**Kick-off memo: spraying drone for crop contractors**

Spray contractors and growers' co-operatives want a battery-powered agricultural spraying drone for fields too wet, steep or small for a tractor. They buy through dealers, work from a pickup and do their own repairs. Blades, motors and the power connector must therefore be replaceable on the farm with hand tools.

**What it must do**
- Carry 30 litres, up to 37.2 kg of liquid.
- Weigh 40.6 kg with battery and without liquid, so that two people can lift it.
- Hover at full load for 0.14 h on no more than 10 kW.
- Deliver at least 7 l/min over a 6 m swath, through the 110-015 flat-fan tips with bayonet caps that contractors already stock.
- Hold its height over the crop, and see obstacles 30 m ahead and behind.

**What it must fit**
- Turning rotors: within 3.0 × 3.0 m, for take-off from a farm track.
- On the pickup: within 1.3 × 1.2 m, and 0.9 m high under the cover. One person makes it ready without tools.
- Chargers already in use: 51.8 V nominal, 14 lithium cells in series. Batteries are swapped between flights.

**Conditions**
- Pesticide, liquid fertiliser, dust, sun and daily washing down. Electronics to IP67.
- The tank comes out for rinsing without tools.

**Business**
- 1,000 aircraft a year.
- Works cost: €6,000 with one battery.
- We have machining, sheet-metal, tube and assembly shops. Regular suppliers cover plastics, rubber, castings, forgings, composites, electronics and finishing.

Please come back with a layout, its load cases and an honest list of what it misses.

---

## What the brief comes to per rotor

Take-off mass is 40.6 + 37.2 = 77.8 kg. With four rotors, each lifts 77.8 × 9.81 / 4 = 191 N in hover. I design for 320 N, 1.7 times that, to leave lift for gusts and control.

The battery stores 51.8 V × 30 Ah = 1,554 Wh, which lasts 0.155 h at 10 kW.

## Few rotors, folded flat

| Choice | Taken | Rejected, and why |
|---|---|---|
| Rotors | Four, 1,178 mm across, 4.36 m² of disc | Six in a 3.0 m circle, 0.1 m apart, come to about 0.93 m each, 4.1 m² in all. That is no more disc, for two more motors, controllers and arms |
| Folding | Sideways, all arms turning the same way | Downward: an arm reaches 729 mm from its pin, which is 544 mm above the ground. Legs 185 mm longer would make the aircraft 970 mm high |
| Tank | Through the frame | All above it: 30 l on a 264 × 448 mm plan is 254 mm high, and with its filler tops 0.9 m |
| Blades | Moulded nylon | Carbon lay-up is lighter, but 8,000 blades a year by hand don't suit the cost aim |

Rotor axes stand 1,497 mm apart lengthwise and 1,337 mm across, which leaves 159 mm between neighbouring discs. Folded like a pinwheel, one arm lies along each side of the body and all stay at one height. Spring clips hold them.

## Locking an arm that carries 203 N m

At the joint face the moment is 320 N × 0.633 m = 203 N m. A tongue on the arm turns on an 8 mm pin, but the pin is only a hinge. A fluted union nut, M58 × 2, runs seven turns onto the frame's stub and holds the arm's 55 mm collar against it. Across that collar the moment becomes 203 / 0.055 = 3.7 kN of push and pull. A latch opposite the pin would put this load through the pin's play on every flight.

Hand torque of about 10 N m gives roughly 10 / (0.15 × 0.058) = 1.1 kN of preload. The face is a ring, 55 mm outside and 32 mm inside, with a core radius of (55² + 32²) / (8 × 55) = 9.2 mm. A moment of about 1.1 kN × 9.2 mm = 10 N m starts to open it, and hover alone gives 191 N × 0.633 m = 121 N m. The face therefore opens slightly in every flight, and the pin may then take a share. Wear of both has to be tested. An O-ring in the nut drags on the tube, so that the nut doesn't slide when parked. That it also stops the nut working loose in flight isn't shown; the lock that replaces it needs a positive catch.

## Arms and frame

The arm is a bought carbon tube, 45 × 41 mm. At the root pins, counting the tube alone and less its two 4 mm holes, bending is 178 N m / 2,450 mm³ = 73 MPa. The same tube in aluminium would weigh about 0.46 kg against 0.27 kg.

The frame is 30 × 60 × 2 mm box section plugged onto four cast corners. The worst place in a side rail is a 12 mm tank hole: 320 N × 0.709 m / 3,970 mm³ = 57 MPa. Screwed joints avoid a welded frame's distortion, and a bent rail can be replaced.

## Turning the rotors

At about 85% efficiency each shaft gets 2.1 kW. At an estimated 2,100 rpm that is 9.7 N m. A direct-drive outer-rotor motor gives 10 N m rated and 16 N m peak; peak lift needs 9.7 × 320 / 191 = 16.3, slightly more than that. There is no gearbox to seal. Two 6002 bearings carry the shaft, and its head takes the lift from the bell.

Blades pivot between two aluminium plates, so they fold, and one screw frees each. They are 10 to 16 mm thick inboard, too thick to pack in one shot, so a core is moulded first. Flutter is estimated above 3,700 rpm wet and warm, against a top speed of 2,770 rpm under load; this must be tested.

## Thirty litres between the rails

The tank's head rests on the side rails, and its well drops between them to 245 mm above the ground. By its inside sections it holds about 31 l. Four star knobs, self-closing hose couplings and a plug in the gauge's lead let it out without tools.

Each 110-015 tip passes 0.59 l/min at 3 bar, or 0.66 at 3.8 bar. Twelve give 8.0 l/min, three under each motor. Two bought diaphragm pumps, rated 8 l/min open and 5 bar, feed six tips each.

## Power, leads and hoses across a fold

The battery drops in from above behind the tank, onto a plug for 450 A peak. Hover draws 10,000 / 51.8 = 193 A. Two copper bars split it into four pairs of 10 mm² leads, about 48 A a pair in hover and 105 A at peak. Leads and an 8 mm hose cross each hinge through rubber liners. Loose turns inside the tube supply the length that folding draws out.

The controllers sit in sealed, finned cases on the arms, in the rotors' wash. Radars, cameras, receivers, pumps, valves and flow meter are bought.

## How each family is made at 1,000 a year

| Pieces | Material | Process | What it asks of the shape |
|---|---|---|---|
| Rails, cross members | 6063-T6 | Sawn profile, drilled | Constant section |
| Corners | A356 | Gravity die casting, milled | Stock on legs and bore |
| Hinge stubs, arm roots | 7075-T6 | Turned, milled | Round about the arm's axis |
| Motor bases and bells, controller cases | A380 | Die casting | Draft, even walls |
| Blades | PA6-GF30 | Two-shot moulding | Core inside |
| Covers | PC-ABS | Moulding | 2.5 mm walls |
| Battery case and lid | PC V0 | Moulding | Draft |
| Tank | HDPE | Rotation moulding | Large radii, ports cut afterwards |
| Decks, pump shelf | 5052-H32 | Laser, at most one bend | Flat blanks |
| Landing loops | 6061-T6 | Tube bending | Bends in one plane |
| Lead seals, feet | EPDM | Pressed | Simple parting |

## Order of assembly and service

1. Join rails, corners and stubs, then fit the landing gear.
2. Fit the front deck with its electronics, pod cover and pumps. Fit the power plug, rear deck, battery guide and tail covers.
3. Build the arms with controllers, motors and spray branches.
4. Lower in the tank, then fit blades and battery.

A motor's phase leads end in a plug, so it comes off without soldering. The battery plug comes away after the tail's lower cover, the bus housing's cover, four bus screws and two of its own, once its signal lead is unplugged.

## Check against the brief

- **30 litres:** met, about 31 l. **37.2 kg:** to be tested; see mass.
- **40.6 kg:** missed. The pieces add up to an estimated 45.3 kg. With full liquid the aircraft is then 82.5 kg, and hover torque is about 10.3 N m, just over the motor's rating. At least 4.7 kg must come out, plus what the new locks, sealed cases, longer stators and hinge covers below add, and from the whole aircraft: saddles, hinge parts and landing gear weigh only about 6 kg together by their volumes. Failing that, would you take 45.3 kg empty and 77.8 − 45.3 = 32.5 kg of liquid, less what those additions weigh?
- **0.14 h on 10 kW:** missed at full load. If 77.8 kg takes 10 kW, 82.5 kg takes 10 × (82.5 / 77.8)^1.5 = 10.9 kW, and 0.14 h then uses nearly the whole charge. That saving should restore 10 kW, which a hover at 77.8 kg must show. The flight controller also lands on a reserve, for which 0.14 h leaves at most 1,554 − 1,400 = 154 Wh; whether that is enough must be tested.
- **7 l/min:** to be tested. The tips pass 8.0, but the pumps' flow at 3.8 bar must be measured. **6 m swath:** to be tested. **Stocked tips:** met.
- **Obstacles at 30 m:** met by the radars' rating, 1 to 40 m. **Height over crop:** a terrain radar measures it; to be tested.
- **3.0 × 3.0 m turning:** met, 2.68 × 2.52 m.
- **1.3 × 1.2 × 0.9 m folded:** met, 1.13 × 1.04 × 0.79 m, the length being over the spray bars.
- **One person, no tools:** missed. The clips and union nuts work by hand, but a nut tightened so doesn't keep its joint face shut. The arms' new locks must do both.
- **Chargers:** to be tested. 14 cells and 51.8 V suit them, but the charging lead, with a plug for the battery's blade socket, isn't in the model yet. Which plug do your chargers take at its other end? **Battery swap:** met, one hand latch.
- **IP67:** missed. The arm controllers are sealed, but the hub and flight boards are only varnished, under covers that shed spray. Both need gasketed cases with sealed plugs, and their heat must then be tested.
- **Tank out without tools:** met. **Farm repairs:** met with hex keys and spanners.
- **Pesticide, fertiliser, sun:** not shown. The liquid meets anodised aluminium bars, nylon tees and EPDM tank seals; the sun meets PC-ABS covers. Soak and weathering tests must clear these materials or lead to others.
- **Load cases:** lift is worked out above. The legs' bending in a hard landing still has to be, then drop-tested, and the carbon tube's strength at its holes needs the supplier's figure.
- **€6,000:** not costed; suppliers' prices and our shop hours have to be added up before release. Moulded blades, sawn rails, bought tubes and only four rotors serve it.

These weak spots remain too, the dangerous ones with their remedy:
- The arms' joint faces open slightly in flight and may wear. Each joint needs a lock that, closed by hand, keeps the face shut at 203 N m. That takes about 203 / 0.0092 = 22 kN of preload, and more for the face's notches, against the nut's 1.1 kN; such a lock has to be worked out and tested.
- The motors fall just short of the torque for 320 N of lift. A stator stack longer than the present 20 mm must make that up.
- The loss of one motor brings the aircraft down. The flight controller keeps it inside a fence clear of people, with room for a fall at full speed. The model below doesn't have the weight saving, the arms' new locks, the sealed cases for the hub and flight boards, the longer stators, the covers for the leads at the hinges or the charging lead. All six hold up its release, the weight saving unless you take the smaller load. So do the controllers' limits in these two lists and the remote's two-button command, until they are programmed and tested.
- Leads at the hinge are exposed when folded. They need a flexible cover, still to be drawn.
- The sealed battery warms by an estimated 28 K a flight and must cool before charging; the battery manager refuses charge above 45 °C, the usual limit for charging such cells. The flight controller refuses take-off with a battery above 60 − 28 = 32 °C, if its cells have the usual limit of 60 °C. On hotter days that grounds the aircraft unless batteries are kept cool; could your customers do so?
- There is no stop button on the body, since blades would bar the way to one. The remote disarms all motors instead; in flight that drops the aircraft, so the command takes two buttons held together, one under each hand.

design.py (build123d, millimetres) builds the pieces and their assembly, and ends with product, the parts list, where each made piece names the folder of its shop programs. Its other words: bodies: what moves as one, the first standing still; joins: how the copies of a body hold; joints: a tree, each at 0 in the pose drawn; stops: copies that meet at the end of a range; couples: gears, screws, belts and cables; springs: their two ends; cables: drawn only; order: each copy with the way it comes from, and how far; show: about six seconds of the product at work; bends: pressed aside as the other moves; yearly: how many are made in a year; spec: the ratings, loads, sizes and flows of such a product; drives: what moves each axis; tools: tool points with their payload; balances: it walks, flies, swims or balances. Part 1 of 5:

FILE: design.py
"""Four-rotor crop sprayer, 30 litres. The nose points to -x; arms and blades stand open."""
import functools
import math
from collections import namedtuple

from build123d import *


# ======== Sizes
# ---- Axes. An arm's own x runs outward from its joint face, its y toward the side that it folds to.
FRAME_X, FRAME_Y, ARM_Z = 260, 180, 544      # where the rails' centre lines cross, and the height of the arms
JOINT_OUT, ARM_L = 58, 633                   # from there to the joint face, and on to the rotor's axis
PIN_U, PIN_V, PIN_D, PIN_L = -9, 18, 8, 32   # hinge pin, along and across the arm
FOLD, FLANK_FOLD = 125, 120                  # of the arms that lie across nose and tail, and of those along the flanks
PIVOT_R, BLADE_Z = 42, 102
ARM_SIGNS = ((1, 1), (-1, 1), (-1, -1), (1, -1))   # rear right, front right, front left, rear left

# ---- Frame
RAIL_W, RAIL_H, RAIL_WALL, RAIL_Z, RAIL_GAP = 30, 60, 2, 547, 44
RAIL_TOP, RAIL_UNDER = RAIL_Z + RAIL_H / 2, RAIL_Z - RAIL_H / 2
LEG_END, LEG_SCREWS, LEG_PORT, LEG_PLAY = 96, (56, 86), 71, 0.3   # the corners' legs inside the rails
CORNER_TOP = RAIL_TOP - RAIL_WALL - ARM_Z
CORNER_UNDER = RAIL_UNDER + RAIL_WALL + LEG_PLAY - ARM_Z
CORNER_FACE, CORNER_HALF, SEAT_D, SEAT_L, WAY_D = 26, 28, 40, 44, 24
STUB_SCREWS, STUB_SCREW_SINK = (14, -6), 6.5
SOCKET_SCREWS = [(u, s * v) for u, v in ((16, 22), (-12, 24)) for s in (-1, 1)]
MEMBER_X, MEMBER_W, MEMBER_PORT, LANE_W, LANE_H = (-157, 84), 20, 22.5, 15, 32   # cross members, and their cable notches
MEMBER_L = 2 * FRAME_Y - RAIL_W
DECK_T = 2
DECK_TOP = RAIL_TOP + DECK_T

# ---- Folding joint: a tongue in a slotted stub. The sleeve is a union nut: it runs on the stub's M58 x 2 thread, and draws the root's collar against the stub
STUB_L, STUB_MOUTH, DOWEL_V, DOWEL_D, DOWEL_L = JOINT_OUT - CORNER_FACE, 30, -24, 4, 10
LOCK_D, LOCK_PITCH, LOCK_THREAD = 58, 2, (-28, -14)
TONGUE_R, TONGUE_T, SLOT_T, EAR_R, BUSH_D = 8.5, 20, 20.2, 8.6, 10
FLANGE_D, FLANGE_L, PLUG_L, PLUG_BORE, ROOT_PIN_U, ROOT_PIN_D = 55, 30, 66, 34, 76, 4
ROOT_WALL, ROOT_WAY_V, LINER_BORE, LINER_L = 11, -4, 20, 30   # the harness crosses the joint on the side away from the pin
SLEEVE_D, SLEEVE_FROM, SLEEVE_TO, SLEEVE_BORE, FLUTES, FLUTE_DEEP = 66, LOCK_THREAD[0], 47, 45.5, 16, 1.5
SLEEVE_TRAVEL, SLEEVE_RING, SLEEVE_CORD = 150, (35, 37.5), 2
TUBE_D, TUBE_BORE, TUBE_WAY = 45, 41, 24

# ---- Rests: a bracket and a spring clip hold each folded arm
REST_T, REST_FOOT, REST_BOLT, REST_TAB, REST_CLIP, REST_TAB_H = 3, 22, 14, 29, 18, 24
FLANK_REST_X, FLANK_REST_H, FLANK_BOLT_Z = 60, 56, 19
END_REST_Y, END_REST_H, END_BOLT_Z = -68, 36, 11   # on the pod base and the tail base
CLIP_REACH, CLIP_W, CLIP_STRIP, CLIP_MOUTH = 29, 20, 1, 50

# ---- Motor and its mount; heights count from the arm's axis
SADDLE_L, SADDLE_HALF, SADDLE_H, SADDLE_GAP = 64, 40, 30, 1
MOTOR_SCREWS = [(x, y) for x in (-12, 12) for y in (-32, 32)]   # inside the ring of coils: their tips stay 4 under the stator's iron
MOTOR_D, BASE_D, BASE_FLOOR, BASE_RIM, BASE_TOP = 128, 126, 33, 40, 69
SHAFT_D, BEARING_D, BEARING_W, BEARING_Z, RACE_IN = 15, 32, 9, (37, 58), 20   # two 6002 bearings
CLIP_D, CLIP_T = 33.7, 1.2                   # DIN 472 groove for a bore of 32
STATOR_D, STATOR_BORE, STACK, COILS, SLOTS, POLES = 116, 42, (44, 64), (41, 67), 36, 42
RING, RING_BORE, BELL_DISC, BELL_TOP, BELL_POSTS = (42, 69), 122.6, (73, 75.5), 84, 10
HUB_SCREW_R, PLATE_T, PLATE_GAP, PLATE_END_R, PLATE_MID_R, SHAFT_HEAD = 17, 8, 20, 16, (25, 21), (20, 3)
PIVOT_D, PIVOT_SINK, WASHER_T, SPRING_GAP, EYE_R, SHANK_HALF = 12, 3, 2, 1, 16, 14
# Blade sections from the pivot outward: station, leading edge, trailing edge, pitch angle, thickness, rise
BLADE_ROWS = [(20, 12, -12, 0, 10, 0), (45, 16.5, -16.5, 0, 10, 0), (75, 30, -27, 12, 10, 0.5), (110, 39, -43, 20, 10, 2), (143, 41, -53, 20.5, 9.5, 3),
              (185, 41, -49, 19, 9, 4), (260, 38, -42, 16, 8, 5), (330, 34, -36, 14, 6.8, 6), (400, 29, -31, 12, 5.6, 7), (470, 23, -26, 10, 4.5, 8),
              (520, 18, -23, 9, 3.4, 9), (547, 11, -22, 8.5, 2.4, 10)]
# The core that the blade is moulded round: station, its front and back edges, thickness, and how far it lies over the chord
CORE_ROWS = [(20, 11, -11.2, 5.2, 0), (45, 13.5, -13, 5.2, 0), (75, 26.5, -6, 5, 0.6), (110, 36, -2, 5, 1), (143, 38, -4, 4.8, 1), (185, 38, 0, 4.4, 1),
             (260, 35, 6, 3.8, 1), (330, 31, 11, 3, 0.9), (400, 26, 14, 2.2, 0.8)]
CORE_EYE_R, CORE_FLAT, CORE_STUB, CORE_TONGUE = 13.2, 12.8, 0.1, (34, 11.6, 5.6)   # the stub is what is left of its gate
WALL = 2.5                                   # of mouldings and die castings
EDGE_BREAK = 0.3                             # on the cut edges of the decks and the shelf
ROOT_R, SHUT_OFF = WALL / 2, 5               # in the inside corners of mouldings; the lean at which a mould's halves shut in a gap
HOUSING_HEAD = [(87, 36), (42, 69), (-34, 69), (-78, 38)]
HOUSING_NECK = [(0, 44), (-127, 40)]
HOUSING_SPLIT, HOUSING_FLOOR, HOUSING_HOLE, HOUSING_SCREW = 20, -50, 114, (-110, 2)
HULL_SCREWS = [(16, -16), (16, 16)]
NOSE_PANEL, PANEL_DEEP = (74, 17, 54), 0.8   # the sunk panel in the hull's nose: its middle, length and width in plan
ESC_U, ESC_L, ESC_W, ESC_TOP, ESC_FLOOR, ESC_GAP, ESC_FINS = ARM_L - 214, 170, 76, 37, -26, 0.3, 7
ESC_SHOULDER, ESC_CROWN = 30.5, (166, 70)    # the skirt steps in to the crown above the lid
ESC_BELLY = (44, 26, 6)                      # a swelling under the clamp, between its bands
HOOD_END, HOOD_TOP, FIN_TOP = -2, 48, 44     # a plain hood over the capacitors, and fins over the transistors
ESC_EARS = [(x, y) for x in (-58, 58) for y in (-42.5, 42.5)]
ESC_BOARD, ESC_BOARD_Z, ESC_WAYS = (152, 58), 30, (-62, 63)
ESC_BOARD_SCREWS = [(x, y) for x in (-70, 70) for y in (-23, 23)]
ESC_LID_SCREWS = [(x, y) for x in (-72, -24, 24, 72) for y in (-36, 36)]
ESC_LEDGE, ESC_LID_T, ESC_CORD, ESC_RING = 26.7, 3, 2, (158, 64, 6)   # the lid's seat, and the centre line of its O-ring
LEAD_BUSH_D, LEAD_BUSH_Z, BREATHER_AT, BREATHER_THREAD = 22, (25, 29.7), (-10, -22), (6, 0.75)
FET_X, FET_PITCH, FET_ROW, FET_H, GAP_PAD_T, PAD_SQUEEZE, BACKING_PAD = 28, 10.8, 12, 0.7, 1.5, 0.25, (56, 6.5)
LEAD_U, MOTOR_PLUG, POLE_PITCH = 46, (12, 28, 14), 8.5   # the motor's three-pole plug, in the housing's nose
FEED_D, PHASE_D, CAN_D, HOSE_D = 6, 7.5, 3, 8            # leads of 10 and 16 mm2, signal lead and hose in an arm
WHIP_AT, WHIP_D = (-10, -20), 8
BOARD_T, BOARD_CORNER = 1.6, 3

# ---- Spray branch under each motor
STEM_U, STEM_D, STEM_BORE, STEM_TOP, STEM_GROOVE = -12, 15, 9, -116, (13, 4.15)
SOCKET_D, COLLAR_D, COLLAR = 21, 26, (-150, -136)
STEM_SEAL_Z, KEY_D, STEM_FLANGE, STEM_SCREW_Y, HEAD_D = -126, 12, (39, 3), 16, 24
HOSE_U, INLET_Z, INLET_THREAD, FITTING_L = -72, -40, 10, 19   # the hose leaves the tube inside the housing
BAR_Z, BAR_D, BAR_WALL, BAR_BEND, BAR_REACH, BAR_DROP, TEE_SEAT, TEE_OFFSET = -218, 14, 2, 32, 142, 47, 12, 22

# ---- Landing gear
GEAR_D, GEAR_WALL, GEAR_BEND, GEAR_LEAN = 25, 2, 62, 0.265   # the legs spread by GEAR_LEAN, along and across, for each mm down
GEAR_IN, FOOT_D, FOOT_L, FOOT_X = 6, 40, 36, 284             # the legs' axes meet the corners GEAR_IN inside their middles
ARCH_FOOT_X, ARCH_X, ARCH_Z = 232, 150, 121
LEG_SEAT, LEG_MOUTH, LEG_BOLT, SOCKET_FLANGE = 14, 54, 38, 4
CROSSBAR_Z, CROSSBAR_D, CROSSBAR_WALL, CROSSBAR_SEAT, CROSSBAR_MOUTH, CROSSBAR_BOLTS = 211, 16, 1.5, 18, 46, (-32, 32)
TERRAIN_RADAR, TERRAIN_SCREWS = (98, 88, 14), [(x, y) for x in (-17, 17) for y in (-22, 22)]

# ---- Tank
TANK_WALL, TANK_MID, TANK_SHOULDER, TANK_TOP, TANK_BOTTOM = 3, -36, 586, 706, 245
TANK_FRONT, TANK_REAR, TANK_HALF, WELL_FRONT, WELL_REAR, WELL_HALF = -166, 98, 224, -145, 72, 150
TANK_GROOVES, TANK_DIMPLES, TANK_SCREWS = (498, 452, 408), (90, 562), (-105, 40)
TANK_PANEL, TANK_WAIST, TANK_SINK, NECK_BLEND = (145, 604, 654), (532, 568), 7, 12   # a sunk panel in the head's front, and a sunk band in each side of the well
NECK_Y, NECK_Z, NECK_LEAN, NECK_D, NECK_PITCH, NECK_THREAD, NECK_L = 189, 755, 25, 104, 7, 16, 88
CAP_D, CAP_H, CAP_ROOF, CAP_RIBS, STRAINER_RIM, CAP_GASKET_T, VENT_D = 122, 31, 2.8, 12, 1.5, 5, 12
GAUGE_Y, TANK_PORT_D, SEAL_BORE, SEAL_FLANGE = -50, 25, 19, 2
MOUNT_D, MOUNT_SPIGOT, MOUNT_HOLE, OUTLET_H, OUTLET_THREAD = 20, (10, 8), 12, 14, (22, 1.5)
PUMP_X, PUMP_Y, PUMP_Z, PUMP_PLATE, PUMP_PORT_Y, PUMP_DROP = -198, 75, 426, (-234, -164), 32, 30
PUMP_FEET = [(x, y) for x in (-20, 20) for y in (-20, 45)]
VALVE_Y, METER_SCREWS, VALVE_SCREWS = 86, [(-16, 0), (16, 0)], [(-10, 0), (10, 0)]

# ---- Pod and tail
POD_PLAN = [(-171, 205), (-272, 205), (-331, 160), (-345, 55)]
POD_RIM, POD_CROWN, POD_GASKET_T = 581, (-150, 670, 470), 3
MAST_X, MAST_Y, MAST_TOP, MAST_BLEND = -256, 170, 674, 6
POD_SCREWS, POD_POSTS, POST_L = [(-316, -135), (-316, 135)], [(-211, -154), (-211, 154)], 60
BASE_PLAN = [(-241, 140), (-294, 140), (-314, 85)]
POD_FLOOR, TAIL_FLOOR, CAMERA_Z, CAMERA_D, LAMP_Y, LAMP_D = 470, 484, 494, 22, 56, 28
RADAR, RADAR_X, RADAR_SCREWS = (32, 96, 54), 297, [(0, -30), (0, 30)]
HUB_AT, HUB_BOARD, HUB_SCREWS, STANDOFF_L = (-218, 0), (76, 160), [(x, y) for x in (-33, 33) for y in (-75, 75)], 8
HUB_PLUGS = {"left lamp": (-22, -70), "front left arm": (-7, -70), "rear left arm": (8, -70), "left valve": (23, -70),
             "front radar": (-22, -60), "terrain radar": (-7, -60), "battery": (8, -60), "flow meter": (23, -60),
             "radio": (-24, -48), "supply": (-7, -47), "left pump": (11, -47), "level gauge": (30, -48), "flight controller": (-30, 0),
             "right lamp": (-22, 70), "front right arm": (-7, 70), "rear right arm": (8, 70), "right valve": (23, 70),
             "front camera": (-22, 60), "rear camera": (-7, 60), "rear radar": (8, 60), "tilt servo": (23, 60), "right pump": (11, 47)}
FC_AT, FC_CASE, FC_BOARD, FC_H, DAMPER_L = (-302, 0), (58, 104), (48, 84), 22, 16
FC_FEET = [(x, y) for x in (-22, 22) for y in (-60, 60)]
FC_EARS, FC_PORTS = [(0, -56.5), (0, 56.5)], (-20, 0, 20)
FC_BOARD_SCREWS = [(x, y) for x in (-19, 19) for y in (-37, 37)]
MODULE_AT, MODULE, MODULE_SCREWS = (-256, 158), (42, 34, 16), [(-25, 0), (25, 0)]   # RTK receiver, and the radio across from it
GROMMETS, GROMMET_D, BASE_GROMMET_D = [(-208, -128), (-208, 128), (-290, -102), (-290, 102)], 24, 12
REAR_PLAN = [(318, 60), (315, 168), (286, 203), (112, 203)]
REAR_CROWN, BAY_BLEND, WING_VENT, REAR_SCREWS = (90, 652, 750), 10, (175, 622, 10), [(x, s * y) for x, y in ((205, 135), (298, 150)) for s in (-1, 1)]
LATCH_X, LATCH_Y, LATCH_NOSE, LATCH_TAIL, LATCH_H, LATCH_TRAVEL, SCOOP_END = 261, 13.5, -32, 23, 22, 14, 302
SPRING_FROM, SPRING_L, SPRING_FREE, SPRING_D, SPRING_WIRE = -13.5, 28, 40, 8, 0.8   # the latch's spring
SERVO_AT, SERVO_SCREWS, TILT_Z = (288, 27), [(-12, 0), (12, 0)], 458

# ---- Battery
BATTERY_X, BATTERY_TOP, BATTERY_FLANGE, BATTERY_HEEL = 172, 612, 588, 345
BATTERY_BOTTOM, HEEL_ANGLE = 333, 33         # a tapered foot leads the battery into its guide
BATTERY_BAND, BATTERY_BODY, BATTERY_CORNER, BATTERY_DRAFT, FIELD_DEEP = (138, 220), (130, 212), 13.5, 0.6, 0.6
CHANNEL_HALF, CHANNEL_DEEP = 36, 18          # the plug's way up the battery's back
LID_SCREWS, LID_SLOT = [(x, y) for x in (-61.5, 61.5) for y in (-102.5, 102.5)], (64, 8, 1.2)   # the slot in each end: length, height, depth
HANDLE_X, HANDLE_SPAN, HANDLE_H, HANDLE_BAR, HAND_WELL = -7, 86, 32, 11, (66, 116, 18)
CELL, CELLS, CELL_X, PAD_T, CELL_COLLAR = (92, 13.2, 222), 14, -7, 3, (505, 515)
TAB, TAB_ROW, TAB_BOARD, LINK_T = (35, 0.4), 22, (CELL[0], 202, 2), 3   # each cell's two tabs stand on its top
RELIEF_AT, RELIEF_BORE, COLLAR_WAY = (67, 450), 20, (50.5, 14)   # a relief valve in each cheek of the back, and a way for gas through the collar
CUSHION, SIDE_PAD, SIDE_PAD_Z = (88, 176, 12), (76, 140, 11), 430
GUIDE_LOW, GUIDE_PLAY, GUIDE_SCREW_X, GUIDE_SCREW_Y, KEY_RIB_Y = 520, 0.5, (MEMBER_X[1], 282), 60, 33.7
PLUG_HALF, PLUG_FOOT, PLUG_TOP, PLUG_SCREW_Y, PLUG_FLOAT, PLUG_SINK = 30, 507, 570, 18, 1.5, (9.5, 11)
BUS_X, BUS, BUS_SCREW_Y, LUG_AT, FEED_Y, TERMINAL = (254, 288), (25, 100, 6), 12, (7.5, 41), -23, (15, 35)
BUS_BOX, BUS_WALL, BUS_RIM, BUS_COVER_SCREWS, BUS_GASKET_T, LEAD_SEAL_T = (65, 142), 2, 493, (-56, -28, 0, 28, 56), 1.5, 6   # round the bus bars
FUSE, FUSE_AT = (32, 12, 9), (FRAME_X, -126)   # in the hub's feed

UP, DOWN = (Align.CENTER, Align.CENTER, Align.MIN), (Align.CENTER, Align.CENTER, Align.MAX)
BOTH = (-1, 1)
X, Y, Z = Vector(1, 0, 0), Vector(0, 1, 0), Vector(0, 0, 1)
PITCH = {2.5: 0.45, 3: 0.5, 4: 0.7, 5: 0.8, 6: 1, 8: 1.25}
CLEAR = {2.5: 2.9, 3: 3.4, 4: 4.5, 5: 5.5, 6: 6.6, 8: 9}


# ======== Features that many pieces share
def tan(degrees):
    return math.tan(math.radians(degrees))


def sin(degrees):
    return math.sin(math.radians(degrees))


def cos(degrees):
    return math.cos(math.radians(degrees))


def polar(radius, degrees):
    return radius * cos(degrees), radius * sin(degrees)


def mirrored(points):
    """Corners (x, y, ...) and their images about y = 0, in order round an outline."""
    return [*points, *[(x, -y, *more) for x, y, *more in reversed(points) if y]]


def oblong(length, width, radius=0, x=0, y=0):
    return [(x + a * length / 2, y + b * width / 2, radius) for a, b in ((1, 1), (-1, 1), (-1, -1), (1, -1))]


def rounded(corners):
    """A plane outline through corners (x, y) or (x, y, radius)."""
    with BuildSketch() as outline:
        with BuildLine():
            Polyline(*[c[:2] for c in corners], close=True)
        make_face()
        for x, y, radius in (c for c in corners if len(c) > 2 and c[2]):
            fillet(outline.vertices().sort_by_distance((x, y, 0))[0], radius)
    face = outline.sketch.face()
    return face if face.normal_at().Z > 0 else -face


def prism(corners, low, high, draft=0):
    """An outline drawn from one height to another, leaning in by draft on the way."""
    with BuildPart() as body:
        with BuildSketch(Plane.XY.offset(low)):
            add(rounded(corners))
        extrude(amount=high - low, taper=draft)
    return body.part


def turned(profile, axis=Axis.Z):
    """A body of revolution about z, or x, from its half section (radius, place along the axis[, corner radius])."""
    about_z = axis == Axis.Z
    with BuildPart() as body:
        with BuildSketch(Plane.XZ if about_z else Plane.XY):
            add(rounded(profile if about_z else [(a, r, *more) for r, a, *more in profile]))
        revolve(axis=axis)
    return body.part


def boss(d, tip, root, draft=1.0):
    """A round boss or core pin on the z axis: d across at its tip, wider by its draft toward its root."""
    return turned([(0, tip), (d / 2, tip), (d / 2 + abs(root - tip) * tan(draft), root), (0, root)])


def ring(outer, bore, low, high):
    return turned([(bore / 2, low), (outer / 2, low), (outer / 2, high), (bore / 2, high)])


def level(edges, z):
    """Those edges that lie at one height."""
    return [edge for edge in edges if all(abs((edge @ share).Z - z) < 0.01 for share in (0, 0.5, 1))]


def screw_well(d, bore, top, floor, foot):
    """A hollow post that rises from a floor's inside at foot: its outside with the blend at its root, and the room for the screw's head."""
    r, below = d / 2 + (top - foot) * tan(1), foot - WALL - 1
    return (turned([(0, top), (d / 2, top), (r, foot, ROOT_R), (r + 2 * ROOT_R, foot), (r + 2 * ROOT_R, foot - 1), (0, foot - 1)]),
            turned([(0, floor), (bore / 2, floor, 0.8 * ROOT_R), (bore / 2 + (floor - below) * tan(1), below), (0, below)]))


def walls(plan, z, draft):
    """Upright facets round an anticlockwise plan at height z, leaning in by draft as they rise."""
    outs = [Vector(b[1] - a[1], a[0] - b[0], 0).normalized() for a, b in zip(plan, plan[1:] + plan[:1])]
    return [((a[0], a[1], z), (out.X, out.Y, tan(draft))) for a, out in zip(plan, outs)]


def between(low, high):
    return [((0, 0, low), (0, 0, -1)), ((0, 0, high), (0, 0, 1))]


def slope(a, b):
    """The facet through the side-view points (x, z) a and b; outside lies to the left of a to b."""
    return (a[0], 0, a[1]), (a[1] - b[1], 0, b[0] - a[0])


def flanks(a, b, rise=0.0, x=0.0):
    """The facets on both sides through the end-view points (y, z) a and b at x, rising by rise along x."""
    return [((x, s * a[0], a[1]), (-rise * (b[0] - a[0]), s * (a[1] - b[1]), b[0] - a[0])) for s in BOTH]


def faceted(facets, edge, inset=0.0, crown=None):
    """A convex body from its facets (point, outward normal), with its edges rounded, drawn in by inset.
    crown: (x, z, radius) of an arched top that runs across."""
    with BuildPart() as body:
        if crown:
            with Locations((crown[0], 0, crown[1] - crown[2])):
                Cylinder(crown[2] - edge, 1000, rotation=(90, 0, 0))
        else:
            Box(2400, 2400, 2400)
        for point, normal in facets:
            way = Vector(normal).normalized()
            split(bisect_by=Plane(Vector(point) - way * edge, z_dir=way), keep=Keep.BOTTOM)
        offset(amount=edge - inset, kind=Kind.ARC)
    return body.part


Drilled = namedtuple("Drilled", "at along d depth thread pitch", defaults=(0, 0))


def clearance(at, along, size, depth):
    return Drilled(Vector(at), along, CLEAR[size], depth)


def tapped(at, along, size, thread, pitch=None):
    pitch = pitch or PITCH[size]
    return Drilled(Vector(at), along, size, thread + 2 * pitch, thread, pitch)


def facing(at, along):
    """The place of a screw or drill that points along a direction."""
    return Plane(Vector(at), z_dir=-Vector(along)).location


def drills(holes):
    """What drills and taps take out: threads at their major diameter, and the drill's point."""
    cuts = []
    for hole in holes:
        r = (hole.d - hole.pitch) / 2
        thread = [(hole.d / 2, -hole.thread), (r, -hole.thread)] if hole.thread else []
        cuts.append(facing(hole.at, hole.along) * turned([(0, 1), (hole.d / 2, 1), *thread, (r, -hole.depth), (0, -hole.depth - r * tan(31))]))
    return cuts


def point(place, *at):
    return (place * Pos(*at)).position


def way(place, *along):
    return point(place, *along) - place.position


def carried(place, holes):
    return [hole._replace(at=point(place, *hole.at), along=way(place, *hole.along)) for hole in holes]


# ======== Where the limbs stand
CORNERS = [Pos(sx * FRAME_X, sy * FRAME_Y, ARM_Z) * Rot(0, 0, 45 + 90 * k) for k, (sx, sy) in enumerate(ARM_SIGNS)]
ARMS = [corner * Pos(JOINT_OUT, 0) for corner in CORNERS]
MOTORS = [arm * Pos(ARM_L, 0) for arm in ARMS]
ROTORS = [motor * Rot(0, 0, 90) for motor in MOTORS]
CONTROLLERS = [arm * Pos(ESC_U, 0) for arm in ARMS]
STEMS = [Pos(point(motor, STEM_U, 0, 0)) * Rot(0, 0, 90 + 90 * sx) for motor, (sx, _) in zip(MOTORS, ARM_SIGNS)]   # the bars lie across the flight
NOSE, TAIL = Rot(0, 0, 0), Rot(0, 0, 180)


# ======== Frame
def rail_holes(half):
    """Where a rail is screwed to the corners' legs, half being its reach to a corner's middle."""
    return [*[clearance((s * (half - a), -RAIL_W / 2, 0), Y, 6, RAIL_W + 1) for s in BOTH for a in LEG_SCREWS],
            *[clearance((s * (half - LEG_PORT), 0, up * RAIL_H / 2), -up * Z, 5, 4) for s in BOTH for up in BOTH]]


ACCESS_D = 10   # lets a screw's head or a clinch nut in, to bear on the far wall
PLUG_NUT = (5, 6.4, 8.7, 2)
SIDE_RAIL_L, END_RAIL_L = 2 * (FRAME_X - RAIL_GAP), 2 * (FRAME_Y - RAIL_GAP)
MEMBER_SPACER = (10, 6.4, 30)
SIDE_RAIL_HOLES = [*rail_holes(FRAME_X),
                   *[hole for x in MEMBER_X for s in BOTH for hole in (Drilled(Vector(x, -RAIL_W / 2, s * MEMBER_PORT), Y, MEMBER_SPACER[0] + 0.2, 4),
                                                                       clearance((x, RAIL_W / 2, s * MEMBER_PORT), -Y, 6, 4))],
                   *[hole for a in BOTH for s in BOTH for hole in (clearance((a * FLANK_REST_X, -RAIL_W / 2, s * FLANK_BOLT_Z), Y, 5, 4),
                                                                   Drilled(Vector(a * FLANK_REST_X, RAIL_W / 2, s * FLANK_BOLT_Z), -Y, ACCESS_D, 4))],
                   *[Drilled(Vector(x, 0, s * RAIL_H / 2), -s * Z, MOUNT_HOLE, 4) for x in TANK_SCREWS for s in BOTH]]
END_RAIL_HOLES = [*rail_holes(FRAME_Y),
                  *[hole for s in BOTH for hole in (Drilled(Vector(s * PLUG_SCREW_Y, RAIL_W / 2, 0), -Y, PLUG_NUT[1] - 0.03, 4), Drilled(Vector(s * PLUG_SCREW_Y, -RAIL_W / 2, 0), Y, ACCESS_D, 4))]]


def rail(length, holes):
    with BuildPart() as part:
        with BuildSketch(Plane.YZ):
            Rectangle(RAIL_W, RAIL_H)
            Rectangle(RAIL_W - 2 * RAIL_WALL, RAIL_H - 2 * RAIL_WALL, mode=Mode.SUBTRACT)
        extrude(amount=length / 2, both=True)
        add(drills(holes), mode=Mode.SUBTRACT)
    return part.part


def make_side_rail():
    """The left one; the right one is the same, turned over."""
    return rail(SIDE_RAIL_L, SIDE_RAIL_HOLES)


def make_end_rail():
    return rail(END_RAIL_L, END_RAIL_HOLES)


def make_member_spacer():
    """Goes in through the rail's outer wall on its screw, and clamps the inner wall to the cross member"""
    return ring(*MEMBER_SPACER[:2], 0, MEMBER_SPACER[2])


LANE_R = 5.5
MEMBER_QUARTER = [(1.25, MEMBER_PORT - 5.5, 1.5), (5.5, MEMBER_PORT - 5.5, 2.5), (5.5, RAIL_H / 2 - 2.5, 1), (MEMBER_W / 2, RAIL_H / 2 - 2.5, 0.5), (MEMBER_W / 2, RAIL_H / 2, 0.5)]
MEMBER_SECTION = mirrored([*MEMBER_QUARTER, *[(-y, z, r) for y, z, r in reversed(MEMBER_QUARTER)]])
MEMBER_HOLES = [*[tapped((s * MEMBER_L / 2, 0, up * MEMBER_PORT), -s * X, 6, 18) for s in BOTH for up in BOTH],
                *[tapped((s * GUIDE_SCREW_Y, 0, RAIL_H / 2), -Z, 4, 8.5) for s in BOTH]]


def make_cross_member():
    """An I profile with a screw bead under each flange; the harness passes its notched ends."""
    with BuildPart() as part:
        with BuildSketch(Plane.YZ):
            add(rounded(MEMBER_SECTION))
        extrude(amount=MEMBER_L / 2, both=True)
        with BuildSketch(Plane.XZ):
            with Locations((-MEMBER_L / 2, 0), (MEMBER_L / 2, 0)):
                RectangleRounded(2 * LANE_W, LANE_H, LANE_R)
        extrude(amount=MEMBER_W, both=True, mode=Mode.SUBTRACT)
        add(drills(MEMBER_HOLES), mode=Mode.SUBTRACT)
    return part.part


def on_leg(along, out, side=1):
    """A point of a corner, along one of its rails and outward from that rail's middle."""
    return (out - along) * cos(45), side * (along + out) * cos(45)


LEG_OUT, LEG_IN = RAIL_W / 2 - RAIL_WALL, RAIL_WALL + LEG_PLAY - RAIL_W / 2
CORNER_SPLIT, CORNER_STOCK, LEG_STOCK = RAIL_Z - ARM_Z, 1.5, 1.5
CORNER_SECTION = mirrored([(CORNER_FACE + CORNER_STOCK, CORNER_HALF + 0.5, 2), (RAIL_W * cos(45) - CORNER_HALF - 0.5, CORNER_HALF + 0.5, 6), on_leg(RAIL_GAP, RAIL_W / 2),
                           on_leg(RAIL_GAP, -RAIL_W / 2)])
CORNER_VOIDS = [*[[(*on_leg(a, b, s), 2) for a, b in ((near, 5), (far, 5), (far, -8), (near, -8))] for s in BOTH for near, far in ((48, 64), (78, 91.5))],
                mirrored([(-23, 31, 2), (-37, 17, 2)])]
CORNER_HOLES = [*[tapped((*on_leg(a, LEG_OUT, s), RAIL_Z - ARM_Z), -Vector(*on_leg(0, 1, s)), 6, 10) for s in BOTH for a in LEG_SCREWS],
                *[tapped((*on_leg(LEG_PORT, 0, s), z), along, 5, 14) for s in BOTH for z, along in ((CORNER_TOP, -Z), (CORNER_UNDER, Z))],
                *[tapped((*at, CORNER_UNDER), Z, 5, 10) for at in SOCKET_SCREWS]]
CORNER_SINKS = [clearance((u, 0, CORNER_TOP), -Z, 6, 14) for u in STUB_SCREWS]
SINK_D = 11
DOWEL_HOLE = Drilled(Vector(CORNER_FACE, DOWEL_V, 0), -X, DOWEL_D + 0.02, DOWEL_L / 2 + 1.5)


def leg_plan(side, start, end, grow=0.0, radius=0):
    return [(*on_leg(a, out, side), r) for a, out, r in ((start, LEG_OUT + grow, 0), (end, LEG_OUT + grow, radius), (end, LEG_IN - grow, radius), (start, LEG_IN - grow, 0))][::side]


CORNER_CORE = [(0, -50), (WAY_D / 2 - 3, -50), (WAY_D / 2 - 2.2, CORNER_FACE - SEAT_L + 1), (SEAT_D / 2 - 2.5, CORNER_FACE - SEAT_L + 1), (SEAT_D / 2 - 1.4, CORNER_FACE + CORNER_STOCK)]


def corner_casting():
    """A gravity die casting that parts at the rails' middle; a side core roughs out the seat."""
    with BuildPart() as part:
        for end, stock in ((CORNER_TOP, LEG_STOCK), (CORNER_UNDER, -LEG_STOCK)):
            add(prism(CORNER_SECTION, CORNER_SPLIT, end, 1))
            add([prism(leg_plan(s, RAIL_GAP - 3, LEG_END, LEG_STOCK, 4), CORNER_SPLIT, end + stock, 1) for s in BOTH])
            add([prism(void, CORNER_SPLIT, end + 2 * stock, -1.5) for void in CORNER_VOIDS], mode=Mode.SUBTRACT)
        add(turned([*CORNER_CORE, (0, CORNER_FACE + CORNER_STOCK)], Axis.X), mode=Mode.SUBTRACT)
    return part.part


def make_corner():
    """Its legs, milled on all four sides, plug into two rails; its bore takes the hinge stub, and a dowel sets the stub's roll."""
    with BuildPart() as part:
        add(corner_casting())
        for s in BOTH:
            with BuildPart(mode=Mode.SUBTRACT):
                add(prism(leg_plan(s, RAIL_GAP, LEG_END + 1, 2 * LEG_STOCK), CORNER_UNDER - 2 * LEG_STOCK, CORNER_TOP + 2 * LEG_STOCK))
                add(prism(leg_plan(s, RAIL_GAP - 1, LEG_END + 2), CORNER_UNDER, CORNER_TOP), mode=Mode.SUBTRACT)
        split(bisect_by=Plane.YZ.offset(CORNER_FACE), keep=Keep.BOTTOM)
        add(turned([(0, CORNER_FACE), (SEAT_D / 2 + 0.5, CORNER_FACE), (SEAT_D / 2, CORNER_FACE - 0.5), (SEAT_D / 2, CORNER_FACE - SEAT_L - 0.5),
                    (WAY_D / 2, CORNER_FACE - SEAT_L - 0.5), (WAY_D / 2, -50), (0, -50)], Axis.X), mode=Mode.SUBTRACT)
        with Locations(*[hole.at for hole in CORNER_SINKS]):
            Cylinder(SINK_D / 2, STUB_SCREW_SINK, align=DOWN, mode=Mode.SUBTRACT)
        add(drills([*CORNER_HOLES, *CORNER_SINKS, DOWEL_HOLE]), mode=Mode.SUBTRACT)
    return part.part


# ======== Folding joint
STUB_END, SPIGOT_D = -STUB_L - SEAT_L, SEAT_D - 0.04
STUB_OUTSIDE = [(FLANGE_D / 2 - 0.5, 0), (FLANGE_D / 2, -0.5), (FLANGE_D / 2, LOCK_THREAD[1] + 1.5), (LOCK_D / 2, LOCK_THREAD[1]), (LOCK_D / 2, -STUB_L)]
STUB_SPIGOT = [(SPIGOT_D / 2, -STUB_L), (SPIGOT_D / 2, STUB_END + 1), (SPIGOT_D / 2 - 1, STUB_END)]
STUB_INSIDE = [(WAY_D / 2, STUB_END), (WAY_D / 2, -STUB_L), (STUB_MOUTH / 2, -2), (STUB_MOUTH / 2 + 1, 0)]   # a bell mouth for the harness
STUB_HOLES = [*[tapped((u - JOINT_OUT, 0, SPIGOT_D / 2), -Z, 6, 11) for u in STUB_SCREWS], Drilled(Vector(-STUB_L, DOWEL_V, 0), X, DOWEL_D - 0.03, DOWEL_L / 2 + 1)]
FOLDED = Pos(PIN_U, PIN_V) * Rot(0, 0, FOLD)   # the arm's directions when it is folded, at the pin
PIN_SEAT = PIN_D - 0.03
EAR_CUTTER, STOP_OFF, SLOT_FLOOR, SLOT_END, SLOT_R = 14, FLANGE_D / 2 - PIN_V, 6, -27.5, 5.5   # the slot is full width as far as the tongue sweeps


def make_hinge_stub():
    """The fixed half: its end face is the open stop, and the wall of its notch the folded stop."""
    with BuildPart() as part:
        add(turned(STUB_OUTSIDE + STUB_SPIGOT + STUB_INSIDE, Axis.X))
        with BuildSketch():
            with Locations(FOLDED * Pos(EAR_R, STOP_OFF)):
                Rectangle(40, 40, align=(Align.MIN, Align.MAX))
            with Locations((PIN_U, PIN_V)):
                Rectangle(20, 20, align=(Align.MIN, Align.MIN))
                Rectangle(20, 20, rotation=FOLD - 90, align=(Align.MIN, Align.MIN))
                Circle(EAR_R, mode=Mode.SUBTRACT)
            with Locations((PIN_U + EAR_R + EAR_CUTTER / 2, PIN_V)):
                Circle(EAR_CUTTER / 2)   # run-out
        extrude(amount=LOCK_D, both=True, mode=Mode.SUBTRACT)
        with BuildSketch(Plane.ZX.offset(SLOT_FLOOR)):
            RectangleRounded(SLOT_T, -2 * SLOT_END, SLOT_R)
        extrude(amount=LOCK_D / 2, mode=Mode.SUBTRACT)
        with Locations((PIN_U, PIN_V)):
            Cylinder(PIN_SEAT / 2, LOCK_D, mode=Mode.SUBTRACT)
        add(drills(STUB_HOLES), mode=Mode.SUBTRACT)
    return part.part


def make_harness_sleeve():
    """Lines the stub's bore, and the root's, so that the leads slide on rubber."""
    return turned([(LINER_BORE / 2, 0, 1.2), (WAY_D / 2 + 0.3, 0), (WAY_D / 2 + 0.3, LINER_L), (LINER_BORE / 2, LINER_L, 1.2)])


PLUG_D, ROOT_PILOT, ROOT_END = TUBE_BORE - 0.15, 25, FLANGE_L + PLUG_L
ROOT_FOOT = PIN_U - TONGUE_R - 1
ROOT_OUTSIDE = [(FLANGE_D / 2, ROOT_FOOT), (FLANGE_D / 2, FLANGE_L - 0.8), (FLANGE_D / 2 - 0.8, FLANGE_L), (PLUG_D / 2, FLANGE_L), (PLUG_D / 2, ROOT_END - 1), (PLUG_D / 2 - 1, ROOT_END)]
ROOT_INSIDE = [(PLUG_BORE / 2 + 1, ROOT_END), (PLUG_BORE / 2, ROOT_END - 2), (PLUG_BORE / 2, ROOT_WALL + 4.5), (ROOT_PILOT / 2, ROOT_WALL), (0, ROOT_WALL - ROOT_PILOT / 2 * tan(31))]
ROOT_PINS = [Drilled(Vector(ROOT_PIN_U, 0, s * PLUG_D / 2), -s * Z, ROOT_PIN_D - 0.03, 8) for s in BOTH]


def make_arm_root():
    """The moving half: bonded and pinned in the tube, with the collar that the sleeve's shoulder bears on."""
    with BuildPart() as part:
        with BuildSketch():
            with Locations((PIN_U, PIN_V)):
                Circle(TONGUE_R)
                Rectangle(1 - PIN_U, 2 * TONGUE_R, align=(Align.MIN, Align.CENTER))
                Circle(BUSH_D / 2 - 0.01, mode=Mode.SUBTRACT)
        extrude(amount=TONGUE_T / 2, both=True)
        Box(ROOT_END, LOCK_D, LOCK_D, align=(Align.MIN, Align.CENTER, Align.CENTER))
        add(turned([(0, ROOT_FOOT), *ROOT_OUTSIDE, *ROOT_INSIDE], Axis.X), mode=Mode.INTERSECT)
        with Locations((0, ROOT_WAY_V)):
            Cylinder(WAY_D / 2, 2 * LINER_L, rotation=(0, 90, 0), mode=Mode.SUBTRACT)
        add(drills(ROOT_PINS), mode=Mode.SUBTRACT)
    return part.part


BUSH_OUTSIDE, BUSH_BORE = BUSH_D + 0.02, PIN_D + 0.07   # the bore closes to a running fit when the bush is pressed in


def make_hinge_bush():
    return ring(BUSH_OUTSIDE, BUSH_BORE, -TONGUE_T / 2, TONGUE_T / 2)


SLEEVE_SECTION = [(*polar(SLEEVE_D / 2 - deep, (k + share) * 360 / FLUTES), 0.8) for k in range(FLUTES) for share, deep in ((0, 0), (0.45, 0), (0.6, FLUTE_DEEP), (0.85, FLUTE_DEEP))]
SLEEVE_OUTSIDE = [(SLEEVE_D / 2 - 2, SLEEVE_FROM), (SLEEVE_D / 2 + 0.5, SLEEVE_FROM + 2.5), (SLEEVE_D / 2 + 0.5, SLEEVE_TO - 15), (SLEEVE_BORE / 2 + 2.5, SLEEVE_TO)]
RELIEF_END, RELIEF_D, SLEEVE_PILOT, SLEEVE_GROOVE_D = LOCK_THREAD[1] + 2 * LOCK_PITCH, LOCK_D + 0.4, FLANGE_D + 0.1, TUBE_D + 1.65 * SLEEVE_CORD
SLEEVE_INSIDE = [(SLEEVE_BORE / 2, SLEEVE_TO), (SLEEVE_BORE / 2, SLEEVE_RING[1]), (SLEEVE_GROOVE_D / 2, SLEEVE_RING[1]), (SLEEVE_GROOVE_D / 2, SLEEVE_RING[0]), (SLEEVE_BORE / 2, SLEEVE_RING[0]),
                 (SLEEVE_BORE / 2, FLANGE_L), (SLEEVE_PILOT / 2, FLANGE_L), (SLEEVE_PILOT / 2, RELIEF_END), (RELIEF_D / 2, RELIEF_END), (RELIEF_D / 2, LOCK_THREAD[1]),
                 (LOCK_D / 2, LOCK_THREAD[1]), (LOCK_D / 2, SLEEVE_FROM)]


def make_lock_sleeve():
    """A fluted union nut that bridges the hinge. An O-ring in its tail drags on the tube, so that it neither works loose nor slides when parked."""
    with BuildPart() as part:
        with BuildSketch(Plane.YZ.offset(SLEEVE_FROM)):
            add(rounded(SLEEVE_SECTION))
        extrude(amount=SLEEVE_TO - SLEEVE_FROM)
        add(turned(SLEEVE_OUTSIDE + SLEEVE_INSIDE, Axis.X), mode=Mode.INTERSECT)
    return part.part


TUBE_WAYS = [*[Pos(ESC_U + x, 0) for x in ESC_WAYS], Pos(ARM_L + HOSE_U, 0) * Rot(180, 0, 0)]   # up to the controller, and down for the hose


def make_arm_tube():
    with BuildPart() as part:
        add(turned([(TUBE_BORE / 2, FLANGE_L), (TUBE_D / 2, FLANGE_L), (TUBE_D / 2, ARM_L + SADDLE_L / 2), (TUBE_BORE / 2, ARM_L + SADDLE_L / 2)], Axis.X))
        with Locations((ROOT_PIN_U, 0)):
            Cylinder(ROOT_PIN_D / 2, TUBE_D, mode=Mode.SUBTRACT)
        with Locations(*TUBE_WAYS):
            Cylinder(TUBE_WAY / 2, TUBE_D, align=UP, mode=Mode.SUBTRACT)
        with Locations((ARM_L + STEM_U, 0)):
            Cylinder(KEY_D / 2, TUBE_D, align=DOWN, mode=Mode.SUBTRACT)
        with Locations((ESC_U + WHIP_AT[0] - 24, 0)):
            Cylinder(5, TUBE_D, rotation=(90, 0, 0), align=UP, mode=Mode.SUBTRACT)
    return part.part


def make_tube_grommet():
    """As it sits in the tube's wall, between the leads and the cut fibres."""
    with BuildPart() as part:
        add(ring(TUBE_WAY + 4, TUBE_WAY - 3, 0, TUBE_D))
        add(turned([(TUBE_BORE / 2 - 1, -20), (TUBE_D / 2 + 1, -20), (TUBE_D / 2 + 1, 20), (TUBE_BORE / 2 - 1, 20)], Axis.X), mode=Mode.INTERSECT)
        with BuildPart(mode=Mode.SUBTRACT):
            add(turned([(TUBE_BORE / 2, -20), (TUBE_D / 2, -20), (TUBE_D / 2, 20), (TUBE_BORE / 2, 20)], Axis.X))
            Cylinder(TUBE_WAY / 2, TUBE_D, align=UP, mode=Mode.SUBTRACT)
    return part.part


# ======== Motor
SADDLE_SIDE = [(26, SADDLE_GAP, 0.5), (27, SADDLE_H - 7, 3), (SADDLE_HALF, SADDLE_H - 5, 1), (SADDLE_HALF, SADDLE_H, 1)]
STEM_SCREWS = [(STEM_U, s * STEM_SCREW_Y) for s in BOTH]
SADDLE_HOLES = [*[clearance((*at, SADDLE_H), -Z, 6, 9) for at in MOTOR_SCREWS], *[tapped((*at, SADDLE_H), -Z, 4, 10) for at in HULL_SCREWS + STEM_SCREWS],
                Drilled(Vector(STEM_U, 0, SADDLE_H), -Z, KEY_D + 0.02, 11)]


def saddle_profile():
    with BuildSketch() as profile:
        add(rounded([*SADDLE_SIDE, *[(-y, z, r) for y, z, r in reversed(SADDLE_SIDE)]]))
        Circle(TUBE_D / 2, mode=Mode.SUBTRACT)
    return profile.sketch


def make_motor_saddle():
    """Two of these clamp the tube; the upper carries the motor and the lower the spray stem."""
    with BuildPart() as part:
        with BuildSketch(Plane.YZ):
            add(saddle_profile())
        extrude(amount=SADDLE_L / 2, both=True)
        add(drills(SADDLE_HOLES), mode=Mode.SUBTRACT)
    return part.part


STOCK, LIP_D, BOSS_TOP = 0.5, 28, 40   # machining stock on die castings; the lip over the upper bearing
BEARING_TOP = BEARING_Z[1] + BEARING_W
BASE_TURNED = [(BEARING_D / 2 + 0.5, SADDLE_H), (BEARING_D / 2, SADDLE_H + 0.5), (BEARING_D / 2, BEARING_Z[0] - 1.3), (CLIP_D / 2, BEARING_Z[0] - 1.3),
               (CLIP_D / 2, BEARING_Z[0]), (BEARING_D / 2, BEARING_Z[0]), (BEARING_D / 2, BEARING_TOP), (LIP_D / 2, BEARING_TOP), (LIP_D / 2, BASE_TOP)]
BASE_SEAT = [(STATOR_BORE / 2 - 0.55, BASE_TOP), (STATOR_BORE / 2 - 0.03, BASE_TOP - 0.5), (STATOR_BORE / 2 - 0.03, STACK[0])]
BASE_HOLES = [tapped((*at, SADDLE_H), Z, 6, 13) for at in MOTOR_SCREWS]


def motor_base_casting():
    low, hub = SADDLE_H - STOCK, STATOR_BORE / 2
    with BuildPart() as part:
        add(turned([(BEARING_D / 2 - 0.3, low), (BASE_D / 2, low), (BASE_D / 2 - 0.4, BASE_RIM), (BASE_D / 2 - 2.4, BASE_RIM), (BASE_D / 2 - 2.8, BASE_FLOOR, 1),
                    (hub + 2.2, BASE_FLOOR, 1.5), (hub + 1.8, STACK[0] + STOCK), (hub + 0.75, STACK[0] + STOCK), (hub + 0.3, BASE_TOP + STOCK),
                    (LIP_D / 2 - 0.6, BASE_TOP + STOCK), (LIP_D / 2 - 0.4, BEARING_TOP - STOCK), (BEARING_D / 2 - 1.1, BEARING_TOP - STOCK)]))
        with Locations(*MOTOR_SCREWS):
            add(boss(10, BOSS_TOP, BASE_FLOOR - 1, 2))
            add(boss(3.6, BOSS_TOP + 1, low - 1, 2), mode=Mode.SUBTRACT)
        with Locations(*[polar(48, a) for a in (90, 180, 270)]):
            add(boss(18, low - 1, BASE_FLOOR + 1, 3), mode=Mode.SUBTRACT)   # cooling air
        add(prism(oblong(MOTOR_PLUG[0] + 2, MOTOR_PLUG[1] + 2, 4, LEAD_U), BASE_FLOOR + 1, low - 1, 3), mode=Mode.SUBTRACT)
    return part.part


def make_motor_base():
    with BuildPart() as part:
        add(motor_base_casting())
        add(turned([(0, SADDLE_H - 2), (BASE_D, SADDLE_H - 2), (BASE_D, SADDLE_H), *BASE_TURNED, *BASE_SEAT, (STATOR_BORE / 2 + 4, STACK[0]),
                    (STATOR_BORE / 2 + 4, BASE_TOP + 2), (0, BASE_TOP + 2)]), mode=Mode.SUBTRACT)
        add(drills(BASE_HOLES), mode=Mode.SUBTRACT)
    return part.part


def make_stator():
    """The wound lamination stack, 36 teeth."""
    with BuildPart() as part:
        with BuildSketch(Plane.XY.offset(STACK[0])):
            Circle(42)
            Circle(36, mode=Mode.SUBTRACT)
            Circle(STATOR_BORE / 2 + 4)
            with PolarLocations(30, 6):
                Rectangle(16, 6)
            with PolarLocations(STATOR_D / 2 - 1.1, SLOTS):
                Rectangle(2, 8)
            Circle(STATOR_BORE / 2, mode=Mode.SUBTRACT)
        extrude(amount=STACK[1] - STACK[0])
        with BuildSketch(Plane.XY.offset(COILS[0])):
            with PolarLocations(48.5, SLOTS):
                Rectangle(15.5, 6.4)
        extrude(amount=COILS[1] - COILS[0])
    return part.part


PLUG_FACE, PLUG_NOSE = 24, (8, 24, 8)


def plug_nose(deeper=0.0, tight=0.0):
    """One corner is cut off, so that the plug goes in one way only."""
    (x, y), key = ((size - tight) / 2 for size in PLUG_NOSE[:2]), 2.5
    return prism([(x, y - key), (x - key, y), (-x, y), (-x, -y), (x, -y)], PLUG_FACE - 1, PLUG_FACE + PLUG_NOSE[2] + deeper)


def make_motor_socket():
    """On the stator's three leads, bonded in the base's window."""
    with BuildPart() as part:
        add(prism(oblong(*MOTOR_PLUG[:2], 3), PLUG_FACE, BASE_FLOOR))
        add(prism(oblong(MOTOR_PLUG[0] + 5, MOTOR_PLUG[1] + 5, 5), BASE_FLOOR, BASE_FLOOR + 2))
        add(plug_nose(0.5, 0.04), mode=Mode.SUBTRACT)
    return part.part


def make_motor_plug():
    """Its contacts, on the controller's leads, are snapped into it at the tube's open end."""
    with BuildPart() as part:
        add(prism(oblong(*MOTOR_PLUG[:2], 3), PLUG_FACE - MOTOR_PLUG[2], PLUG_FACE))
        add(plug_nose())
    return part.part


def make_magnet_ring():
    """The rotor: a steel ring with 42 magnets."""
    with BuildPart() as part:
        add(ring(MOTOR_D, RING_BORE, *RING))
        with BuildSketch(Plane.XY.offset(STACK[0])):
            with PolarLocations(STATOR_D / 2 + 2.2, POLES):
                Rectangle(3.2, 7)
        extrude(amount=STACK[1] - STACK[0])
    return part.part

BELL_FOOT, BELL_BORE, BELL_SPIGOT = STACK[1] + 1, SHAFT_D - 0.03, RING_BORE - 0.08
HUB_SCREWS_AT = [polar(HUB_SCREW_R, 90 * k) for k in range(4)]
BELL_HOLES = [tapped((*at, BELL_TOP), -Z, 5, 14) for at in HUB_SCREWS_AT]


def motor_bell_casting():
    """The gaps between its posts let the cooling air out."""
    top, (under, over), r = BELL_TOP + STOCK, BELL_DISC, MOTOR_D / 2
    with BuildPart() as part:
        add(turned([(SHAFT_D / 2 - 0.7, top), (27, top, 2), (35, over, 3), (r - 0.1, over, 1.2), (r, under), (33.5, under, 3), (25.5, BELL_TOP - 3, 1.5),
                    (RACE_IN / 2 + 0.6, BELL_TOP - 3), (RACE_IN / 2, BEARING_TOP - STOCK), (SHAFT_D / 2 - 0.3, BEARING_TOP - STOCK)]))
        with Locations(*HUB_SCREWS_AT):
            add(boss(9, BELL_TOP - 11, BELL_TOP - 2, 2))
            add(boss(2.9, BELL_TOP - 12, top + 1, 1.8), mode=Mode.SUBTRACT)
        with BuildPart() as posts:
            add(turned([(r - 5.8, under + 0.5), (r - 0.3, under + 0.5), (r - 0.5, RING[1] - STOCK), (BELL_SPIGOT / 2 + 0.55, RING[1] - STOCK),
                        (BELL_SPIGOT / 2 + 0.4, BELL_FOOT), (r - 5.4, BELL_FOOT)]))
            with BuildPart(mode=Mode.INTERSECT):
                with PolarLocations(r - 3, BELL_POSTS):
                    add(prism(oblong(12, 11), under + 1, BELL_FOOT - 1, 3))
    return part.part


def make_motor_bell():
    with BuildPart() as part:
        add(motor_bell_casting())
        add(turned([(0, BELL_TOP + 2), (30, BELL_TOP + 2), (30, BELL_TOP), (BELL_BORE / 2 + 0.4, BELL_TOP), (BELL_BORE / 2, BELL_TOP - 0.4), (BELL_BORE / 2, BEARING_TOP),
                    (14, BEARING_TOP), (14, BELL_FOOT), (0, BELL_FOOT)]), mode=Mode.SUBTRACT)
        add(ring(MOTOR_D + 4, BELL_SPIGOT, BELL_FOOT - 1, RING[1]), mode=Mode.SUBTRACT)
        add(drills(BELL_HOLES), mode=Mode.SUBTRACT)
    return part.part


SHAFT_END = BEARING_Z[0] + 0.2
SHAFT_PROFILE = [(SHAFT_D / 2 - 0.5, SHAFT_END), (SHAFT_D / 2, SHAFT_END + 0.5), (SHAFT_D / 2, BELL_TOP), (SHAFT_HEAD[0] / 2 - 0.03, BELL_TOP),
                 (SHAFT_HEAD[0] / 2 - 0.03, BELL_TOP + SHAFT_HEAD[1] - 0.5), (SHAFT_HEAD[0] / 2 - 0.53, BELL_TOP + SHAFT_HEAD[1])]
SHAFT_HOLE = tapped((0, 0, SHAFT_END), Z, 6, 13)


def make_motor_shaft():
    """Its head takes the lift from the bell and centres the blade clamp."""
    with BuildPart() as part:
        add(turned([(0, SHAFT_END), *SHAFT_PROFILE, (0, BELL_TOP + SHAFT_HEAD[1])]))
        add(drills([SHAFT_HOLE]), mode=Mode.SUBTRACT)
    return part.part


SPACER_L = BEARING_Z[1] - BEARING_Z[0] - BEARING_W
INNER_SPACER, OUTER_SPACER, PIVOT_SLEEVE = (19.5, SHAFT_D + 0.1, SPACER_L), (BEARING_D - 0.1, LIP_D, SPACER_L), (PIVOT_D - 0.2, 8.2, PLATE_GAP)


def spacer(outer, bore, length):
    with BuildPart() as part:
        Cylinder(outer / 2, length, align=UP)
        chamfer(part.edges().filter_by(GeomType.CIRCLE), 0.3)
        Hole(bore / 2)
    return part.part


def make_inner_spacer():
    return spacer(*INNER_SPACER)


def make_outer_spacer():
    return spacer(*OUTER_SPACER)


def make_circlip():
    with BuildPart() as part:
        add(ring(CLIP_D, 28.2, 0, CLIP_T))
        Box(CLIP_D, 7, 2 * CLIP_T, align=(Align.MIN, Align.CENTER, Align.CENTER), mode=Mode.SUBTRACT)
    return part.part


# ======== Propeller
PIVOTS = [(PIVOT_R, 0), (-PIVOT_R, 0)]
LOWER_PLATE_HOLES = [*[clearance((*at, PLATE_T), -Z, 5, PLATE_T + 1) for at in HUB_SCREWS_AT], *[tapped((*at, PLATE_T), -Z, 8, PLATE_T + 3) for at in PIVOTS]]
UPPER_PLATE_HOLES = [*[Drilled(Vector(*at, PLATE_T), -Z, 8.2, PLATE_T + 1) for at in (*PIVOTS, (0, 0))],
                     *[Drilled(Vector(*at, PLATE_T), -Z, 6, PLATE_T + 1) for at in HUB_SCREWS_AT[::2]]]
PIVOT_SINK_D = 15


def clamp_outline(middle):
    """Round ends about the pivots, and straight flanks to a round middle."""
    lean = math.degrees(math.asin((middle - PLATE_END_R) / PIVOT_R))
    with BuildSketch() as outline:
        Circle(middle)
        with Locations(*PIVOTS):
            Circle(PLATE_END_R)
        (x0, y0), (x1, y1) = polar(middle, 90 - lean), polar(PLATE_END_R, 90 - lean)
        add(rounded(mirrored([(PIVOT_R + x1, y1), (x0, y0), (-x0, y0), (-PIVOT_R - x1, y1)])))
    return outline.sketch


def make_lower_clamp():
    with BuildPart() as part:
        extrude(clamp_outline(PLATE_MID_R[0]), PLATE_T)
        Hole(SHAFT_HEAD[0] / 2)
        add(drills(LOWER_PLATE_HOLES), mode=Mode.SUBTRACT)
    return part.part


def make_upper_clamp():
    with BuildPart() as part:
        extrude(clamp_outline(PLATE_MID_R[1]), PLATE_T)
        with Locations(*[(*at, PLATE_T) for at in PIVOTS]):
            Cylinder(PIVOT_SINK_D / 2, PIVOT_SINK, align=DOWN, mode=Mode.SUBTRACT)
        add(drills(UPPER_PLATE_HOLES), mode=Mode.SUBTRACT)
    return part.part


def make_pivot_sleeve():
    return spacer(*PIVOT_SLEEVE)


def make_upper_blade_washer():
    return ring(2 * EYE_R - 2, PIVOT_D, 0, WASHER_T)


def make_lower_blade_washer():
    """Rides on the spring washer that gives the blade its friction."""
    return ring(2 * EYE_R - 2, PIVOT_D, SPRING_GAP, WASHER_T)


def make_blade_spring():
    """A curved washer, 2.4 high when free, that presses with 100 N; its crown is drawn 0.2 into the washer above."""
    r, thick = 14, 0.5
    rise = SPRING_GAP + 0.2 - thick
    bow = (r ** 2 + rise ** 2) / (2 * rise)
    with BuildPart() as part:
        with BuildSketch(Plane.XZ):
            with Locations((0, rise - bow)):
                Circle(bow + thick)
                Circle(bow, mode=Mode.SUBTRACT)
        extrude(amount=r + 1, both=True)
        add(ring(2 * r, PIVOT_D + 0.2, -1, 3), mode=Mode.INTERSECT)
    return part.part


ROOT_HALF, SHANK_FULL, SHANK_END, SHANK_SLOPE = PLATE_GAP / 2 - WASHER_T, 24, (52, 19), 0.25   # the shank keeps its height so far, then fades into the wing
GATE_FLAT = EYE_R - 0.8
AIRFOIL = [(0, 0), (0.015, 0.55), (0.06, 0.9), (0.13, 0.99), (0.25, 1), (0.42, 0.74), (0.68, 0.3), (1, 0.11)]   # share of the chord, and of the thickness
OVAL = [(0, 0), (0.03, 0.45), (0.15, 0.85), (0.35, 1), (0.7, 0.72), (1, 0.3)]
CAMBER, NECK_END, WING_START = 0.15, BLADE_ROWS[1][0], BLADE_ROWS[3][0]


def blade_section(row, hand, shape=AIRFOIL, camber=CAMBER):
    """A full, even oval at the neck, which turns into the cambered airfoil."""
    x, lead, trail, pitch, thick, rise = row
    wing = min(1, max(0, (x - NECK_END) / (WING_START - NECK_END)))
    sides = [[(x, hand * (y := lead + (trail - lead) * c), rise + y * tan(pitch) + (camber * wing + half) * t ** (0.4 + 0.6 * wing) * thick / cos(pitch)) for c, t in shape]
             for half in (0.5, -0.5)]
    return Wire([*[Edge.make_spline([Vector(p) for p in side], parameters=[math.sqrt(c) for c, _ in shape]) for side in sides], Edge.make_line(sides[0][-1], sides[1][-1])])


def blade_wing(hand):
    return Solid.make_loft([blade_section(row, hand) for row in BLADE_ROWS])


def core_sections(hand):
    return [blade_section((x, lead, trail, pitch, thick, rise + over), hand, OVAL, 0) for (x, lead, trail, thick, over), (_, _, _, pitch, _, rise) in zip(CORE_ROWS, BLADE_ROWS)]


def shank_plan():
    with BuildSketch() as plan:
        Circle(EYE_R)
        add(rounded(mirrored([SHANK_END, (SHANK_FULL, SHANK_HALF, 20), (0, SHANK_HALF)])))
        fillet(plan.vertices().filter_by_position(Axis.X, 1, EYE_R - 1), 6)
    return plan.sketch
